We want to sell our own locking winch handle, the removable crank that a sailor drops into the top of a sheet or halyard winch. Owners lose handles overboard when a flogging rope knocks them out, and cheap ones chafe the palm because the grip drags. Plan on 20,000 a year. It should cost us no more than about 25 euros to make, complete.

It has to fit the standard 11/16 inch socket: two squares of 17.5 mm across flats, turned 45 degrees to each other, which makes 24.7 mm over the points and 18.9 mm between the inner corners. The winch top around the socket is flat, and below the splines the socket is open. Nobody gives me a firm figure for how deep the splines run, so tell me what you assume. Make it the standard short handle, 200 mm from socket axis to grip axis. A crew member pulls with about 200 N, in both directions on a two-speed winch, and it must take 500 N at the middle of the grip without bending for good. The grip must turn freely under a full pull and suit a gloved hand: at least 90 mm to hold and nowhere thicker than 45 mm.

Once in, it must stay in against a straight pull of 200 N. It should lock by itself and let go with one hand, at a thumb push under 15 N, and survive somebody shoving the release with 100 N. It lives in salt spray and sun, and the only care it gets is a rinse. Keep it under 500 g, and under 190 mm tall overall so that it stows in a cockpit pocket.

**Design reasoning**

**What the hand does to the handle**

At 200 mm radius, 200 N is 40 N m on the winch and the 500 N proof load is 100 N m, both ways. The hand is also well above the winch. I put the grip's belly, close to its middle, 82.5 mm over the winch top, so 500 N there tips the handle with 41 N m and twists the arm as well as bending it. That twist decides the arm's section.

The height limit settles the grip: one hand. A second hand would add about 85 mm to a handle that already stands 167 mm tall.

For the arm I first consider a die-cast channel, the cheap way to a light section. Near the grip the twist is about 31 N m. A channel 23 mm wide, 25 mm deep and 4 mm thick sees 3 × 31,500 / (65 × 4²) = 91 MPa of shear, and a common die-casting alloy yields at about 87. It also has 260 mm² of metal, where a solid bar 11 mm deep has about 230. So the arm is solid. With its shallow recess the shank is 9.2 mm thick at its thinnest, near the grip, and the shear there is about 65 MPa. In 6061-T6, which yields in shear at about 138, that is comfortable.

The socket fixes the drive, so it is the hard place. I make the star 17.25 mm across flats, 0.25 under the socket. Its grooves have round floors on an 18.6 mm circle, clear of the socket's inner corners. With a 6 mm bore for the lock, that core carries 80 MPa of shear and 66 MPa of bending at proof, or 153 MPa combined. Glass-filled nylon, wet, is out. The fillet where the star meets the head raises the stress further. I make it R2 and sink it 1.5 mm into the head, so at the socket's mouth it stands out only 0.06 mm and does not ride on the rim. I estimate 230 MPa there against a yield of 240, which has to be tested.

The arm has about 85 cm³: 230 g in aluminium, 680 g in stainless steel. The mass limit rules out the second.

**Staying in the socket**

A sprung ball in the drive is the simplest lock, but it lets go at the force it holds. At 200 N nobody could pull the handle out. I want a lock that blocks, and the open space below the splines offers a ledge.

So a square plate sits under the star. Lined up with one of the star's squares, it passes the splines; turned 22.5 degrees, its corners lie under them. The plate is 16.7 mm across flats with R0.7 corners, which reach 11.52 mm from the axis. The splines start at 9.47 mm, so the overlap is 2.05 mm. A 5.8 mm shaft runs up the drive to a thumb lever on the head, and a torsion spring turns the lock shut. A lug under the lever meets one wall of a pocket when locked and the other when open.

A pull on the handle goes from the plate through the riveted end, the shaft and a 2 mm cross pin into the lever's hub, which stands on the floor of the spring's well. At 200 N the pin presses on the hub's acetal walls with about 27 MPa. The plate carries no cranking torque.

The drive is 22 mm long and the plate's top face lies 22.5 mm below the winch top. That is my assumption for the splines: 22.5 mm deep at most. A longer drive would accept deeper splines, but would let the handle lift further in shallow ones before the lock catches.

The spring gives about 70 N mm at rest and 95 when open. With the thumb 13.5 mm from the axis, that is 7 N.

**A grip that rolls in salt**

A plain sleeve on a 14 mm spindle would be cheapest. At 200 N and a friction of 0.25 it drags with 350 N mm, which is 20 N at the palm, and salt makes it worse. Bought stainless ball bearings roll well, but two of them cost too much here and need grease and seals to last. The cost aim therefore decides for 5 mm acetal balls in moulded acetal grooves: nothing rusts, and a rinse is enough.

There are 13 balls below and 10 above, the most that fit on their circles, and the rows are 98 mm apart. The lower one takes 103 N of a 200 N pull. I estimate 95 MPa on the worst ball, where acetal first yields at about 105. Each groove has a 0.25 mm lip, so the balls stay in when the grip is taken off.

The spindle is a cantilever. At proof, 500 N × 51.5 mm on its 12 mm tenon gives 152 MPa, and cold-drawn 316 bar has at least 380. The cap bottoms on the spindle's end, so a tight screw cannot pinch the balls; 0.4 mm of end play is left.

The grip is a barrel 107 mm tall, 35 mm at the belly and 37.5 mm over the bead at its foot.

**Making 20,000 a year**

The arm is drop forged along the drive's axis. Milling it from solid would keep a machine busy for far too long at this price. Forging asks for sloping sides: 10 degrees on the flanks, 3.5 on the boss and 20 in the recess. The star, well and bores are then machined, and hard anodising covers the arm. Retaining compound in the spindle's seat keeps salt water out of the joint between steel and aluminium.

Lever, cap and races are moulded in acetal. The grip is glass-filled polypropylene, which does not swell and so keeps its press seats to size in the wet. The spindle is turned, the lock shaft is cold formed from wire, the plate is stamped and the spring is coiled, all in 316. I buy the balls, a slotted spring pin 2 × 18 and an M5 × 16 countersunk screw with a locking patch, both in A4 stainless.

**Order of assembly**

Press the spindle into the arm and rivet its hollow end underneath. Rivet the plate to the lock shaft and push the shaft up through the drive. Put the spring on the lever's hub, lower both, wind the lever on by 65 degrees until its lug drops into the pocket, and drive in the pin. Press the two cups into the grip, lay in each row of balls and snap in its washer. Slide the grip down the spindle, then fit the cap and screw.

**Check against the brief**

- Socket and 200 mm radius: met, with 17.25 mm across flats in 17.5, 18.6 between the grooves in 18.9, and the axes drawn 200 apart.
- 500 N at the grip, both ways: to be tested. The drive's fillet has only about 4% in hand by my estimate. At an everyday 200 N it sees 92 MPa, where plain 6061-T6 lasts at about 97 and hard anodised less. It needs a larger fillet, sunk deeper, and a fatigue sum. Of the metal parts, the spindle's seat comes next, at about 0.83 of yield. In the upper race cup I estimate up to 48 MPa, which acetal takes briefly but not as a lasting load. The worst ball sees up to about 130 MPa, past first yield, and may take a small flat; larger balls, or a plain land beside them, must take that overload.
- Free-turning grip under full pull: to be tested. Ball pressure is close to where acetal first yields, and must still be worked out for a grip hot from the sun. Larger balls would lower it.
- Grip: met, with about 100 mm to hold above the bead (at least 90) and 37.5 mm at the thickest (at most 45).
- 200 N pull: met by calculation, with 27 MPa on acetal that yields at about 65, but only where the splines are 22.5 mm deep or less. In deeper ones the plate cannot turn and nothing locks. Measure real winches before ordering tools.
- Locks by itself, one-handed release under 15 N: met, 7 N, under the same condition on the splines. The thumb holds the lever open while the handle goes in, and the lock shuts when it lets go.
- 100 N on the release: to be tested. Pushed at the lever's tail, it bends the lug with only about 15 MPa, but the lug's round end meets the pocket's wall on a narrow line and may take a small flat, so it should be made broader and flatter.
- Salt and sun: materials chosen for it, with UV-stabilised grades outside; to be tested.
- Mass: met. I aimed at 400 g and the pieces add up to about 440, under the 500 allowed.
- Height: met, 167 mm against 190.
- 25 euros: not costed. The forged arm and the moulded races serve it, but pieces, tools and assembly must be priced before release.

Two more weak spots stay open. With all play to one side, one plate corner reaches only about 1.8 mm under the splines, to be checked against the rounded edges of real ones. And the cups are pressed just 0.1 mm tight, so even with cups and seats gauged to 0.05 mm the worst pair has no hold left, and creep slackens the rest. They need a tighter fit or a keying rib.

design.py (build123d, millimetres) builds the pieces and their assembly, and ends with product, the parts list, where each made piece names the folder of its shop programs. Its other words: bodies: what moves as one, the first standing still; joins: how the copies of a body hold; joints: a tree, each at 0 in the pose drawn; stops: copies that meet at the end of a range; springs: their two ends; order: each copy with the way it comes from, and how far; show: about six seconds of the product at work; stands: false if it is held, hung or bolted down; mounted: what a wall, door or bench holds; set: formed after fitting; yearly: how many are made in a year; spec: the ratings, loads, sizes and flows of such a product.

FILE: design.py
"""Locking winch handle with a ball-bearing grip."""
from math import asin, atan2, cos, degrees, hypot, radians, sin, tan

from build123d import *


CRANK = 200
INSIDE_R = 0.6  # inside corners of the mouldings
DRAFT, BORE_DRAFT = 1, 0.6  # of the mouldings and of their bores

# Drive, for the standard 11/16 inch double-square winch socket
SOCKET_AF = 17.5
DRIVE_AF = SOCKET_AF - 0.25
DRIVE_L, POINT_R, LEAD_IN = 22, 1, 0.8  # the plate locks under splines up to 22.5 deep
ROOT_D, ROOT_R = 18.6, 2.7  # round roots take the cutter and clear the socket's splines
RELIEF_W, RELIEF_DEPTH = 5, 1.5  # sinks the star's fillet into the head, clear of the socket's mouth
RELIEF_R = 2  # that fillet bears 230 MPa at 100 N m
STAR_L = DRIVE_L + RELIEF_DEPTH
POINTS_R = (DRIVE_AF / 2 - POINT_R) * 2**0.5 + POINT_R

# Lock
SWING = 22.5  # half a spline pitch, from locked to lined up
PLATE_T = 2
PLATE_AF, PLATE_R = 16.7, 0.7  # reaches 2 under the splines, and passes them up to 3 degrees out of line
LOCK_PLAY = 0.5  # along the shaft
BORE_D, SHAFT_D = 6, 5.8  # loose enough for salt to rinse out
KEY_AF, KEY_R = 4.2, 1  # square that keys the plate
RIVET_D, RIVET_H, RIVET_R = 7, 1.2, 1
PIN_D, PIN_UP = 2, 5.6
PIN_L, PIN_WALL, PIN_LEAD, OVER_PIN = 18, 0.4, 0.25, 3
WIRE, COIL_R, COILS, COIL_PITCH = 1.1, 5.7, 5.75, 1.5  # return spring
LEG, TOE, BEND_R = 8, 2.5, 1.7  # its legs
PRELOAD = 65  # degrees wound up: 70 N mm at rest, 95 open, 7 N at the thumb

# Arm, a solid forging
DRIVE_Z = RIVET_H + PLATE_T + LOCK_PLAY
SEAT_Z = DRIVE_Z + DRIVE_L  # rests on the winch top
HEAD_X, HEAD_R, HEAD_H = -2, 17.2, 17.5
HEAD_Z = SEAT_Z + HEAD_H
ARM_TAPER, FLANK, CLIMB = 0.7, 10, 3.3  # degrees
SEAT_END, PAD_END, HEAD_END, PAD_H = 17, 17, 24, 0.8
TOP_EDGE, LOW_EDGE, SOFT_EDGE, BLEND, KNEE_R = 2, 1.2, 0.8, 4, 20
BOSS_R, BOSS_RISE, BOSS_H, BOSS_DRAFT = 12.4, 15, 16, 3.5
BOSS_Z = SEAT_Z + BOSS_RISE
BOSS_TOP = BOSS_Z + BOSS_H
RECESS_X, RECESS_W, RECESS_DEPTH, RECESS_R, RECESS_SLOPE, RECESS_BOW = (27, 183), (17.5, 10.5), 1.8, 2.5, 20, 1
WELL_D, WELL_DEPTH, BAY_L, BAY_R, FLOOR_R = 15, 10, 13, 2.7, 0.5  # for spring and stop lug
DRAIN_D, DRAIN_X, DRAIN_SUNK = 3, -6, 0.3  # from the well's floor out through the nose
DRAIN_Z = HEAD_Z - WELL_DEPTH - DRAIN_SUNK + DRAIN_D / 2

# Thumb lever
LEVER_Z = HEAD_Z + LOCK_PLAY
LEVER_R, LEVER_TAIL, LEVER_TAPER, LEVER_CORNER, SKIRT_H, CREASE_R = 10.3, 17, 5, 1.2, 4, 1
# Rows above the skirt: height, centre and radius of the nose, tail, taper of the sides
ROOF = [(8, -0.5, 8.2, 16.5, 5), (12, -1, 5.3, 16, 2), (16, -1, 3.1, 15.5, 1), (18, -1, 2.2, 15.2, 1)]
CROWN_UP, CROWN_R, CROWN_SLOPE, PEAK_R = 11.7, 16, 28, 6  # the domed back, which meets the hollow flanks in a crease
LEVER_WALL = 2.2
HOLLOW = [(8, 0, 5.7, 14.3, 5), (12, 0, 3.1, 13.8, 2), (15.5, 0, 1.6, 13.4, 1)]
HUB_D, HUB_BORE = 9.5, SHAFT_D + 0.15
HUB_L, HUB_ROOF = WELL_DEPTH + LOCK_PLAY, PIN_UP + OVER_PIN  # the shaft bottoms with the cross holes level
NOTCH_W, NOTCH_H = 3, 2  # lets rinsing water through the hub to the shaft
SLOT_W, SLOT_WALL = 2, 1.2  # takes the spring's upright leg
LUG_X, LUG_W, LUG_T, LUG_H = 10, 7, 2.6, 3  # stop lug
LOCKED_WALL = -LUG_W / 2
OPEN_WALL = LUG_X * sin(radians(SWING)) + (LUG_W - LUG_T) / 2 * cos(radians(SWING)) + LUG_T / 2

# Grip and cap
GRIP_H, BELLY_D, BELLY_UP, TOP_D, NECK_D = 107, 35, 50, 27, 30  # its fine grain is left to the mould's finish
BEAD_D, BEAD_H, NECK_R, RIM_R = 37.5, 6, 2.5, 0.5
CAP_D, CAP_DOME, DOME_R, CAP_PROUD = 23.2, 1.8, 32, 0.4
CAP_SUNK = 2
CAP_H = CAP_SUNK + CAP_PROUD + CAP_DOME

# Spindle
SPINDLE_D, TENON_D, SHOULDER_R, CHAMFER = 14, 12, 0.5, 0.5
TIGHT = 0.02  # a light press in the anodised seat, which stays elastic at 100 N m
BAR_YIELD = 380  # MPa at least, cold drawn; the tenon bears 152 at 100 N m
FLARE, FLARE_BORE, FLARE_DEPTH = 0.9, 9, 2.5  # hollow end, riveted over
SPIGOT_D, SPIGOT_L, SPIGOT_EDGE = 9.5, 10, 0.3  # carries the upper bearing

# Bearings: each row runs in two acetal grooves, at 100 MPa or less under a hand's 200 N
BALL_D, LOWER_BALLS, LOWER_RING, UPPER_BALLS, UPPER_RING = 5, 13, 11.1, 10, 8.4
SIDE_PLAY, END_PLAY, FOOT_GAP = 0.3, 0.4, 1.5
LIP = 0.25  # on a groove's open side: it strips off the mould, and snaps past the balls to keep them in
SLEEVE_PLAY = 0.15  # the washers slide on the spindle, so that no thrust comes on a lip
RACE_BACK, RACE_REACH, SLEEVE_L = 4.1, 1.5, 2.5  # from the balls' centres
LOWER_CUP_D, UPPER_CUP_D, CUP_TIGHT, CUP_BEVEL = 30.5, 24.3, 0.1, 2.4  # cups and seats are gauged to +-0.05
CORE_D, CORE_TIP_D = 27.2, 22
GROOVE_R = BALL_D / 2 + SIDE_PLAY / 4
LAND, MOUTH = GROOVE_R - LIP, RACE_BACK - FOOT_GAP
GRIP_Z = BOSS_TOP + FOOT_GAP
CAP_Z = GRIP_Z + GRIP_H - CAP_SUNK
LOWER_Z, UPPER_Z = BOSS_TOP + RACE_BACK, CAP_Z - RACE_BACK - (END_PLAY - SIDE_PLAY)
LOWER_SEAT, UPPER_SEAT = MOUTH + RACE_BACK - CUP_BEVEL, UPPER_Z - GRIP_Z - RACE_BACK + CUP_BEVEL
CORE_L = UPPER_SEAT - (UPPER_CUP_D - CORE_TIP_D) / 2
SPINDLE_L = CAP_Z - BOSS_Z

# Cap screw, ISO 7046 M5 x 16
SCREW_D, SCREW_PITCH, SCREW_L, SCREW_HEAD, SCREW_CONE, SCREW_HOLE = 5, 0.8, 16, 9.3, 2.7, 5.5
SCREW_RIM = SCREW_CONE - (SCREW_HEAD - SCREW_D) / 2
CROSS_W, CROSS_T, CROSS_DEPTH, CROSS_TAPER, CROSS_TURN = (4.6, 1.2), 0.9, 2.6, 12, -10
SINK_D, SCREW_SUNK = 10, 0.2
THREAD_DEPTH, PILOT_DEPTH, DRILL_POINT = 15, 18, 118


def slope(angle):
    return tan(radians(angle))


def point_length(d):
    return d / 2 / slope(DRILL_POINT / 2)


def plan(centre, radius, tail, taper, corner=0):
    """A round nose, and two sides that close in toward a square tail."""
    x, y = centre + radius * sin(radians(taper)), radius * cos(radians(taper))
    half = y - (tail - x) * slope(taper)
    with BuildSketch() as outline:
        with BuildLine():
            ThreePointArc((x, y), (centre - radius, 0), (x, -y))
            Polyline((x, -y), (tail, -half), (tail, half), (x, y))
        make_face()
        if corner:
            fillet(outline.vertices().group_by(Axis.X)[-1], corner)
    return outline.sketch


def trapezoid(ends, widths):
    (x0, x1), (w0, w1) = ends, widths
    return [(x0, -w0 / 2), (x1, -w1 / 2), (x1, w1 / 2), (x0, w0 / 2)]


TOP = Plane((HEAD_END, 0, HEAD_Z - PAD_H)).rotated((0, -CLIMB, 0))
UNDERSIDE = [(-50, SEAT_Z), (SEAT_END, SEAT_Z), (CRANK - BOSS_R - BLEND, BOSS_Z), (CRANK + 50, BOSS_Z)]


def arm_body():
    """The arm without its drive, well and bores."""
    outline = plan(HEAD_X, HEAD_R, CRANK, ARM_TAPER)
    left, right = UNDERSIDE[0][0], UNDERSIDE[-1][0]
    with BuildPart() as arm:
        with BuildSketch(Plane.XY.offset(SEAT_Z)):
            add(outline)
        extrude(amount=BOSS_TOP - SEAT_Z, taper=FLANK)
        with BuildSketch(Plane.XZ) as side:
            Polygon(*UNDERSIDE, (right, HEAD_Z - PAD_H + (right - HEAD_END) * slope(CLIMB)), (HEAD_END, HEAD_Z - PAD_H),
                    (PAD_END, HEAD_Z), (left, HEAD_Z), align=None)
            fillet(side.vertices().filter_by_position(Axis.X, 0, CRANK), KNEE_R)
        extrude(amount=2 * HEAD_R, both=True, mode=Mode.INTERSECT)
        fillet(arm.edges().filter_by_position(Axis.Z, HEAD_Z - 1, BOSS_TOP).sort_by(Axis.X)[0], TOP_EDGE)
        # Boss under the grip
        with BuildSketch(Plane((CRANK, 0, BOSS_Z))):
            Circle(BOSS_R)
        extrude(amount=BOSS_H, taper=BOSS_DRAFT)
        fillet(arm.edges(Select.NEW).filter_by_position(Axis.Z, BOSS_Z + 1, BOSS_TOP - 1), BLEND)
        fillet(arm.edges().group_by(Axis.Z)[-1], SOFT_EDGE)
        fillet(arm.edges().group_by(Axis.Z)[0].sort_by(Axis.X)[0], LOW_EDGE)
        # Recess between the edge ribs
        with BuildSketch(TOP) as recess:
            with BuildLine():
                sides = Polyline(trapezoid([x - HEAD_END for x in RECESS_X], RECESS_W))
                SagittaArc(sides @ 0, sides @ 1, RECESS_BOW)
            make_face()
            fillet(recess.vertices(), RECESS_R)
        extrude(amount=-RECESS_DEPTH, taper=RECESS_SLOPE, mode=Mode.SUBTRACT)
        floor, ribs = arm.faces().filter_by(TOP).sort_by(Axis(TOP.origin, TOP.z_dir))
        fillet(floor.edges() + ribs.inner_wires()[0].edges(), SOFT_EDGE)
    return arm.part


def star():
    with BuildSketch() as section:
        for angle in (0, 2 * SWING):
            RectangleRounded(DRIVE_AF, DRIVE_AF, POINT_R, rotation=angle)
        with PolarLocations(ROOT_D / 2 + ROOT_R, 8, start_angle=SWING):
            Circle(ROOT_R, mode=Mode.SUBTRACT)
    return section.sketch


def well():
    """The spring's well, and a bay whose two walls stop the lever's lug; one also takes the spring's leg."""
    with BuildSketch() as section:
        Circle(WELL_D / 2)
        with Locations((-BAY_R, LOCKED_WALL)):
            RectangleRounded(BAY_L + BAY_R, OPEN_WALL - LOCKED_WALL, BAY_R, align=Align.MIN)
    return section.sketch


def drive_root(arm):
    """The edges where the drive meets the head."""
    return arm.faces().filter_by(Plane.XY).filter_by_position(Axis.Z, 0, SEAT_Z + RELIEF_R)[-1].inner_wires()[0].edges()


def make_arm():
    body, section, pocket = arm_body(), star(), well()
    with BuildPart() as relief:
        with BuildSketch(Plane.XY.offset(DRIVE_Z)):
            RectangleRounded(DRIVE_AF + 2 * RELIEF_W, DRIVE_AF + 2 * RELIEF_W, POINT_R + RELIEF_W)
        extrude(amount=STAR_L)
        fillet(relief.edges().group_by(Axis.Z)[-1], RELIEF_R)
    with BuildPart() as arm:
        add(body)
        # Star drive, rooted in its relief
        for angle in (0, 2 * SWING):
            add(relief.part, rotation=(0, 0, angle), mode=Mode.SUBTRACT)
        with BuildSketch(Plane.XY.offset(DRIVE_Z)):
            add(section)
        extrude(amount=STAR_L)
        fillet(drive_root(arm.part), RELIEF_R)
        chamfer(arm.edges().group_by(Axis.Z)[0], LEAD_IN)
        # Spring well, lock shaft's bore and drain
        with BuildSketch(Plane.XY.offset(HEAD_Z)):
            add(pocket)
        extrude(amount=-WELL_DEPTH, mode=Mode.SUBTRACT)
        fillet(arm.edges(Select.LAST).group_by(Axis.Z)[0], FLOOR_R)
        Hole(BORE_D / 2)
        with BuildSketch(Plane.YZ.offset(DRAIN_X)), Locations((0, DRAIN_Z)):
            Circle(DRAIN_D / 2)
        extrude(amount=-HEAD_R, mode=Mode.SUBTRACT)
        # Spindle's seat
        with Locations(Plane((CRANK, 0, BOSS_Z), z_dir=(0, 0, -1))):
            CounterSinkHole(TENON_D / 2, TENON_D / 2 + FLARE, counter_sink_angle=90)
        chamfer(arm.edges().group_by(Axis.Z)[-1].sort_by(SortBy.LENGTH)[0], SHOULDER_R)
    return arm.part


def lever_form(wall, rows):
    """An upright skirt, two hollow flanks, and a back that climbs from the round nose to a peak at the tail."""
    foot = plan(0, LEVER_R - wall, LEVER_TAIL - wall, LEVER_TAPER, LEVER_CORNER)
    sections = [Pos(0, 0, z) * plan(*row, LEVER_CORNER).face() for z, *row in rows]
    with BuildPart() as form:
        extrude(foot, SKIRT_H, taper=DRAFT)
        loft([form.faces().sort_by(Axis.Z)[-1], *sections])
        with BuildSketch(Plane.YZ.rotated((0, -CROWN_SLOPE, 0))), Locations((0, CROWN_UP * cos(radians(CROWN_SLOPE)) - CROWN_R)):
            Circle(CROWN_R - wall)
        extrude(amount=2 * LEVER_TAIL, both=True, mode=Mode.INTERSECT)
    return form.part


def make_lever():
    outside, inside = lever_form(0, ROOF), lever_form(LEVER_WALL, HOLLOW)
    with BuildPart() as hollow:
        add(inside)
        with BuildSketch():
            Circle(HUB_D / 2)
            with Locations((LUG_X, 0)):
                Rectangle(LUG_T, 2 * LEVER_R)
            with Locations((LUG_X / 2, 0)), GridLocations(0, SLOT_W + SLOT_WALL, 1, 2):
                Rectangle(LUG_X, SLOT_WALL)
        extrude(amount=ROOF[-1][0], taper=-DRAFT, mode=Mode.SUBTRACT)
    with BuildPart() as lever:
        add(outside)
        fillet(lever.edges().group_by(Axis.Z)[-1].sort_by(Axis.X)[0], PEAK_R)
        fillet(lever.edges().group_by(Axis.Z)[-1].sort_by(Axis.X)[-1], CREASE_R)
        add(hollow.part, mode=Mode.SUBTRACT)
        # Stop lug, under the cross rib
        with BuildSketch(), Locations((LUG_X, 0)):
            SlotOverall(LUG_W, LUG_T, rotation=90)
        extrude(amount=-LUG_H, taper=DRAFT)
        # The hub guides the spring and bears on the well's floor.
        with BuildSketch():
            Circle(HUB_D / 2)
        extrude(amount=-HUB_L, taper=DRAFT)
        with BuildSketch(Plane.XY.offset(HUB_ROOF)):
            Circle(HUB_BORE / 2)
        extrude(amount=-HUB_ROOF - HUB_L, taper=-BORE_DRAFT, mode=Mode.SUBTRACT)
        fillet(lever.edges(Select.LAST).sort_by(Axis.Z)[-1], INSIDE_R)
        with Locations((0, 0, -HUB_L)):
            Box(HUB_D, NOTCH_W, 2 * NOTCH_H, mode=Mode.SUBTRACT)
        with Locations((0, 0, PIN_UP)):
            Cylinder(PIN_D / 2, 2 * LEVER_R, rotation=(90, 0, 0), mode=Mode.SUBTRACT)
    return lever.part


def make_lock_shaft():
    with BuildPart() as shaft:
        with BuildSketch():
            Circle(RIVET_D / 2)
        extrude(amount=RIVET_H)
        fillet(shaft.edges().group_by(Axis.Z)[0], RIVET_R)
        with BuildSketch(Plane.XY.offset(RIVET_H)):
            RectangleRounded(KEY_AF, KEY_AF, KEY_R)
        extrude(amount=PLATE_T)
        with BuildSketch(Plane.XY.offset(RIVET_H + PLATE_T)):
            Circle(SHAFT_D / 2)
        extrude(amount=LEVER_Z + PIN_UP + OVER_PIN - RIVET_H - PLATE_T)
        fillet(shaft.edges().group_by(Axis.Z)[-1], CHAMFER)
        with Locations(Location((0, 0, LEVER_Z + PIN_UP), SWING)):
            Cylinder(PIN_D / 2, 2 * SHAFT_D, rotation=(90, 0, 0), mode=Mode.SUBTRACT)
    return shaft.part


def make_lock_plate():
    with BuildPart() as plate:
        with BuildSketch():
            RectangleRounded(PLATE_AF, PLATE_AF, PLATE_R)
            RectangleRounded(KEY_AF, KEY_AF, KEY_R, mode=Mode.SUBTRACT)
        extrude(amount=PLATE_T)
    return plate.part


def splay(run, wall):
    """Degrees by which the spring's lower leg opens until its toe lies on a wall that far from the axis."""
    return degrees(asin((wall - WIRE / 2) / hypot(run, COIL_R)) - atan2(COIL_R, run))


# The lower leg's turned-up toe lies along the bay's wall; the upper leg stands in the lever's slot.
SPLAY = splay(LEG + BEND_R, OPEN_WALL)
IN_SLOT = SLOT_W / 2 - LEG * slope(DRAFT) - WIRE / 2
WOUND = 360 * COILS - SPLAY - degrees(atan2(BEND_R, COIL_R) + asin(IN_SLOT / hypot(BEND_R, COIL_R)))
SPRING_Z = HEAD_Z - WELL_DEPTH + WIRE / 2


def spring_path():
    up = Vector(0, 0, 1)
    with BuildLine() as path:
        coil = Helix(COIL_PITCH, COIL_PITCH * WOUND / 360, COIL_R)
        run = PolarLine(coil @ 0, LEG, -90)
        for start, heading, length in ((run @ 1, -90, TOE), (coil @ 1, WOUND + 90, LEG)):
            way = Vector(1, 0, 0).rotate(Axis.Z, heading)
            bend = TangentArc(start, start + (way + up) * BEND_R, tangent=way)
            Line(bend @ 1, bend @ 1 + up * length)
    return Rot(0, 0, 90 + SPLAY) * path.wire()


def make_spring():
    path = spring_path()
    with BuildPart() as spring:
        with BuildSketch(Plane(path @ 0, z_dir=path % 0)):
            Circle(WIRE / 2)
        sweep(path=path, is_frenet=True)
    return spring.part


def make_pin():
    """ISO 8752 slotted spring pin, as fitted."""
    with BuildPart() as pin:
        Cylinder(PIN_D / 2, PIN_L)
        chamfer(pin.edges().filter_by(GeomType.CIRCLE), PIN_LEAD)
        Hole(PIN_D / 2 - PIN_WALL)
        Box(PIN_D, PIN_WALL / 2, PIN_L, align=(Align.MIN, Align.CENTER, Align.CENTER), mode=Mode.SUBTRACT)
    return pin.part


def make_spindle():
    r, tenon, bore, pilot = SPINDLE_D / 2, (TENON_D + TIGHT) / 2, FLARE_BORE / 2, (SCREW_D - SCREW_PITCH) / 2
    spigot, step = SPIGOT_D / 2, SPINDLE_L - SPIGOT_L
    with BuildPart() as spindle:
        with BuildSketch(Plane.XZ) as section:
            Polygon((0, FLARE_DEPTH + point_length(FLARE_BORE)), (bore, FLARE_DEPTH), (bore, FLARE), (bore + FLARE, 0),
                    (tenon + FLARE, 0), (tenon, FLARE), (tenon, BOSS_H), (r, BOSS_H), (r, step - CHAMFER), (r - CHAMFER, step),
                    (spigot, step), (spigot, SPINDLE_L - SPIGOT_EDGE), (spigot - SPIGOT_EDGE, SPINDLE_L), (0, SPINDLE_L), align=None)
            fillet([section.vertices().sort_by_distance(root)[0] for root in ((tenon, BOSS_H), (spigot, step))], SHOULDER_R)
        revolve()
        with BuildSketch(Plane.XZ), Locations((0, SPINDLE_L)):
            Polygon((0, 0), (0, -PILOT_DEPTH - point_length(2 * pilot)), (pilot, -PILOT_DEPTH), (pilot, -THREAD_DEPTH),
                    (SCREW_D / 2, -THREAD_DEPTH), (SCREW_D / 2, (SCREW_D - SCREW_HOLE) / 2), (SCREW_HOLE / 2, 0), align=None)
        revolve(mode=Mode.SUBTRACT)
    return spindle.part


def make_ball():
    with BuildPart() as ball:
        Sphere(BALL_D / 2)
    return ball.part


def inner_race(ring, shaft):
    """A grooved sleeve on a dished flange; the balls' centres lie at z = 0."""
    bore, lip, rim = (shaft + SLEEVE_PLAY) / 2, ring - LAND, ring + RACE_REACH
    with BuildPart() as race:
        with BuildSketch(Plane.XZ):
            Polygon((bore, -RACE_BACK), (rim, -RACE_BACK), (rim, -LAND), (ring, -LAND), (lip, 0), (lip, SLEEVE_L - 2 * CHAMFER),
                    (lip - CHAMFER, SLEEVE_L), (bore, SLEEVE_L), align=None)
            with Locations((ring, 0)):
                Circle(GROOVE_R, mode=Mode.SUBTRACT)
        revolve()
    return race.part


def outer_race(ring, seat):
    """A grooved cup, pressed into the grip as far as its bevel; the balls' centres lie at z = 0."""
    r, bevel, lip, bore = (seat + CUP_TIGHT) / 2, CUP_BEVEL + CUP_TIGHT / 2, ring + LAND, ring - RACE_REACH
    with BuildPart() as race:
        with BuildSketch(Plane.XZ):
            Polygon((bore, -RACE_BACK), (r - bevel, -RACE_BACK), (r, bevel - RACE_BACK), (r, MOUTH),
                    (lip, MOUTH), (lip, 0), (ring, -LAND), (bore, -LAND), align=None)
            with Locations((ring, 0)):
                Circle(GROOVE_R, mode=Mode.SUBTRACT)
        revolve()
    return race.part


def make_washer():
    return inner_race(LOWER_RING, SPINDLE_D)


def make_upper_washer():
    return inner_race(UPPER_RING, SPIGOT_D)


def make_race_cup():
    return outer_race(LOWER_RING, LOWER_CUP_D)


def make_upper_cup():
    return outer_race(UPPER_RING, UPPER_CUP_D)


def make_grip():
    bead = ((BEAD_D - BEAD_H) / 2, BEAD_H / 2)
    with BuildPart() as grip:
        with BuildSketch(Plane.XZ) as barrel:
            with BuildLine():
                neck, top = (NECK_D / 2, BEAD_H / 2), (TOP_D / 2, GRIP_H)
                Polyline(top, (0, GRIP_H), (0, 0), (bead[0], 0), neck)
                ThreePointArc(neck, (BELLY_D / 2, BELLY_UP), top)
            make_face()
            with Locations(bead):
                Circle(BEAD_H / 2)
            fillet(barrel.vertices().sort_by_distance((NECK_D / 2, BEAD_H))[0], NECK_R)
        revolve()
        # Cored from the foot, with a bevelled seat for a race cup in each end
        with BuildSketch(Plane.XZ):
            with BuildLine():
                lower, upper = LOWER_CUP_D / 2, UPPER_CUP_D / 2
                ends = Polyline((CORE_TIP_D / 2, CORE_L), (upper, UPPER_SEAT), (upper, UPPER_Z - GRIP_Z + MOUTH), (upper + CUP_TIGHT, GRIP_H),
                                (0, GRIP_H), (0, 0), (lower, 0), (lower, LOWER_SEAT), (CORE_D / 2, LOWER_SEAT + lower - CORE_D / 2))
                bore = PolarLine(ends @ 1, BELLY_UP, 90 + BORE_DRAFT)
                TangentArc(bore @ 1, ends @ 0, tangent=bore % 1)
            make_face()
        revolve(mode=Mode.SUBTRACT)
        fillet(grip.faces().sort_by(Axis.Z)[-1].outer_wire().edges(), RIM_R)
    return grip.part

def make_cap():
    """Bottoms on the spindle's end, and keeps the grip on with end play."""
    sink = CAP_H - SCREW_SUNK - SCREW_RIM + (SINK_D - SCREW_HEAD) / 2
    with BuildPart() as cap:
        with BuildSketch(Plane.XZ) as section:
            with BuildLine():
                rim = (CAP_D / 2 - CAP_SUNK * slope(DRAFT), CAP_H - CAP_DOME)
                Polyline((SINK_D / 2, CAP_H), (SINK_D / 2, sink), (SCREW_HOLE / 2, sink - (SINK_D - SCREW_HOLE) / 2),
                         (SCREW_HOLE / 2, 0), (CAP_D / 2, 0), rim)
                RadiusArc((SINK_D / 2, CAP_H), rim, DOME_R)
            make_face()
            fillet(section.vertices().sort_by_distance(rim)[0], RIM_R)
        revolve()
    return cap.part


def make_screw():
    """ISO 7046 countersunk screw with a No. 2 cross recess."""
    with BuildPart() as screw:
        with BuildSketch(Plane.XZ):
            Polygon((0, 0), (0, -SCREW_L), (SCREW_D / 2, -SCREW_L), (SCREW_D / 2, -SCREW_CONE),
                    (SCREW_HEAD / 2, -SCREW_RIM), (SCREW_HEAD / 2, 0), align=None)
        revolve()
        chamfer(screw.edges().group_by(Axis.Z)[0], CHAMFER)
        with BuildSketch(Plane.XZ, Plane.YZ):
            Polygon(*trapezoid((0, CROSS_DEPTH), CROSS_W), rotation=-90, align=None)
        extrude(amount=CROSS_T / 2, both=True, mode=Mode.SUBTRACT)
        with BuildSketch():
            RegularPolygon(CROSS_W[0] / 3, 4)
        extrude(amount=-CROSS_DEPTH, taper=CROSS_TAPER, mode=Mode.SUBTRACT)
    return screw.part


def at_drive(z, turn=0):
    """On the drive's axis; the arm points along -y."""
    return Location((0, 0, z), turn - 90)


def at_grip(z, turn=0):
    return Location((0, -CRANK, z), turn)


def loading(row, side):
    """Each ball drops in at the cup's open mouth and rolls outward under its lip."""
    return [{"put": [name], "path": [list(-place.position), [0, 0, side * 15]]} for name, place in zip(row, PolarLocations(LIP, len(row)))]


if __name__ == "__main__":
    ball = make_ball()
    assembly = Compound(children=[
        at_drive(0) * make_arm(),  # Arm-1
        at_drive(0, -SWING) * make_lock_shaft(),  # Lock shaft-1
        at_drive(RIVET_H, -SWING) * make_lock_plate(),  # Lock plate-1
        at_drive(SPRING_Z) * make_spring(),  # Return spring-1
        at_drive(LEVER_Z) * make_lever(),  # Thumb lever-1
        at_drive(LEVER_Z + PIN_UP) * Rot(90, 0, 0) * make_pin(),  # Lever pin-1
        at_grip(BOSS_Z) * make_spindle(),  # Spindle-1
        at_grip(LOWER_Z) * make_washer(),  # Race washer-1
        *[at_grip(LOWER_Z) * place * ball for place in PolarLocations(LOWER_RING, LOWER_BALLS)],  # Ball
        *[at_grip(UPPER_Z) * place * ball for place in PolarLocations(UPPER_RING, UPPER_BALLS)],  # Ball
        at_grip(LOWER_Z) * Rot(180, 0, 0) * make_race_cup(),  # Race cup-1
        at_grip(UPPER_Z) * make_upper_cup(),  # Upper race cup-1
        at_grip(UPPER_Z) * Rot(180, 0, 0) * make_upper_washer(),  # Upper race washer-1
        at_grip(GRIP_Z) * make_grip(),  # Grip-1
        at_grip(CAP_Z) * make_cap(),  # Cap-1
        at_grip(CAP_Z + CAP_H - SCREW_SUNK, CROSS_TURN) * make_screw(),  # Cap screw-1
    ])

UP, DOWN = [0, 0, 1], [0, 0, -1]
balls = [f"Ball-{n + 1}" for n in range(LOWER_BALLS + UPPER_BALLS)]
lower_row, upper_row = balls[:LOWER_BALLS], balls[LOWER_BALLS:]
leg_tips = sorted((list(at_drive(SPRING_Z) * spring_path() @ end) for end in (0, 1)), key=lambda p: p[2])
DARK = "#26363d plastic"
product = {
    "name": "Locking winch handle",
    "yearly": 20000,
    "pieces": {
        "Arm": {"folder": "arm", "material": "aluminium 6061-T6", "finish": "#4c5c60 hard anodised aluminium"},
        "Lock shaft": {"folder": "lock_shaft", "material": "stainless steel 316", "finish": "stainless steel", "set": True},
        "Lock plate": {"folder": "lock_plate", "material": "stainless steel 316", "finish": "stainless steel"},
        "Return spring": {"folder": "spring", "material": "stainless steel 316", "finish": "stainless steel"},  # its spring temper, EN 10270-3 1.4401
        "Thumb lever": {"folder": "lever", "material": "acetal (POM)", "finish": DARK},  # lever, grip and cap are UV-stabilised grades
        "Spindle": {"folder": "spindle", "material": "stainless steel 316", "finish": "stainless steel", "set": True},
        "Race washer": {"folder": "washer", "material": "acetal (POM)", "finish": DARK},
        "Race cup": {"folder": "race_cup", "material": "acetal (POM)", "finish": DARK},
        "Upper race washer": {"folder": "upper_washer", "material": "acetal (POM)", "finish": DARK},
        "Upper race cup": {"folder": "upper_cup", "material": "acetal (POM)", "finish": DARK},
        "Grip": {"folder": "grip", "material": "PP-GF30", "finish": DARK},
        "Cap": {"folder": "cap", "material": "acetal (POM)", "finish": DARK},
        "Ball": {"bought": "acetal bearing ball 5 mm", "material": "acetal (POM)", "finish": "white plastic", "grams": 0.1},
        "Lever pin": {"bought": "slotted spring pin ISO 8752 2x18, stainless A4", "material": "stainless steel 316", "finish": "stainless steel", "grams": 0.3},
        "Cap screw": {"bought": "countersunk cross-recess screw ISO 7046 M5x16, stainless A4, with locking patch",
                      "material": "stainless steel 316", "finish": "stainless steel", "grams": 2.8,
                      "threads": [{"male": True, "d": SCREW_D, "pitch": SCREW_PITCH, "from": [0, 0, -SCREW_CONE], "to": [0, 0, -SCREW_L]}]},
    },
    "bodies": {
        "arm": ["Arm-1", "Spindle-1", "Cap-1", "Cap screw-1", "Return spring-1",
                "Race washer-1", "Upper race washer-1"],  # the washers are only shut in, and may creep round
        "lower row": lower_row,  # there is no cage: each ball rolls by itself
        "upper row": upper_row,
        "lock": ["Lock shaft-1", "Lock plate-1", "Thumb lever-1", "Lever pin-1"],
        "grip": ["Grip-1", "Race cup-1", "Upper race cup-1"],
    },
    "joins": [
        ["Spindle-1", "Arm-1", "press"],
        ["Spindle-1", "Arm-1", "stake"],
        ["Lock shaft-1", "Lock plate-1", "stake"],
        ["Lever pin-1", "Lock shaft-1", "press"],  # the pin is 2.3 across when free, and grips both holes by its own spring
        ["Lever pin-1", "Thumb lever-1", "press"],
        ["Race cup-1", "Grip-1", "press"],
        ["Upper race cup-1", "Grip-1", "press"],
        *[[race, ball, "snap"] for race, row in (("Race washer-1", lower_row), ("Upper race washer-1", upper_row)) for ball in row],
    ],
    "joints": [
        {"name": "unlock", "type": "hinge", "on": "arm", "moves": "lock", "at": [0, 0, SEAT_Z], "axis": UP, "range": [0, SWING]},
        {"name": "grip", "type": "hinge", "on": "arm", "moves": "grip", "at": [0, -CRANK, GRIP_Z], "axis": UP},
        {"name": "lower balls", "type": "hinge", "on": "arm", "moves": "lower row", "at": [0, -CRANK, LOWER_Z], "axis": UP},
        {"name": "upper balls", "type": "hinge", "on": "arm", "moves": "upper row", "at": [0, -CRANK, UPPER_Z], "axis": UP},
    ],
    "stops": [{"joint": "unlock", "at": end, "between": ["Thumb lever-1", "Arm-1"]} for end in (0, SWING)],
    "springs": [{"copy": "Return spring-1", "from": ["arm", leg_tips[0]], "to": ["lock", leg_tips[1]]}],
    "order": [
        {"put": ["Arm-1"]},
        {"put": ["Spindle-1"], "from": UP, "travel": 20},  # in retaining compound, which seals the chamfers under shoulder and flare
        {"group": "lock", "steps": [{"put": ["Lock plate-1"]}, {"put": ["Lock shaft-1"], "from": UP, "travel": 10}]},  # a fixture squares the plate to the cross hole
        {"put": ["@lock"], "from": DOWN, "travel": 55},
        {"group": "lever", "steps": [{"put": ["Thumb lever-1"]}, {"put": ["Return spring-1"], "from": DOWN, "travel": 25}]},
        {"put": ["@lever"], "from": UP, "travel": 25},  # it is turned on by the preload until its lug drops in
        {"put": ["Lever pin-1"], "from": [-1, 0, 0], "travel": 25},
        {"group": "grip", "steps": [
            {"put": ["Grip-1"]},
            {"put": ["Upper race cup-1"], "from": UP, "travel": 15},
            {"put": ["Race cup-1"], "from": DOWN, "travel": 15},  # the grip stands on its head until the washer is in
            *loading(lower_row, -1),
            {"put": ["Race washer-1"], "from": DOWN, "travel": 15},
            *loading(upper_row, 1),
            {"put": ["Upper race washer-1"], "from": UP, "travel": 15}]},
        {"put": ["@grip"], "from": UP, "travel": 115},
        {"put": ["Cap-1"], "from": UP, "travel": 10},
        {"put": ["Cap screw-1"], "from": UP, "travel": 20},
    ],
    "show": [
        {"move": {"unlock": SWING}, "seconds": 0.8},
        {"move": {"unlock": 0}, "seconds": 0.5},
        {"move": {"grip": 720, "lower balls": 360 * (1 + GROOVE_R / LOWER_RING), "upper balls": 360 * (1 + GROOVE_R / UPPER_RING)},
         "seconds": 3.4, "steady": True},
        {"move": {"unlock": SWING}, "seconds": 0.8},
        {"move": {"unlock": 0}, "seconds": 0.5},
    ],
    "stands": False,
    "mounted": ["Arm-1"],  # it is only plugged into the winch's socket, and turns with it both ways
    "spec": {
        "size": [BEAD_D, 238, 167],
        "grams": 400,
        "work": [{"drive": "unlock", "by": "finger", "out": "unlock", "travel": SWING}],
        "loads": [{"on": "Grip-1", "newtons": 500, "way": [way, 0, 0], "at": [0, -CRANK, GRIP_Z + BELLY_UP]} for way in (1, -1)]  # proof torque, 100 N m
        + [{"on": "Lock plate-1", "newtons": 200, "way": DOWN}, {"joint": "unlock", "newtons": 100}],
    },
}
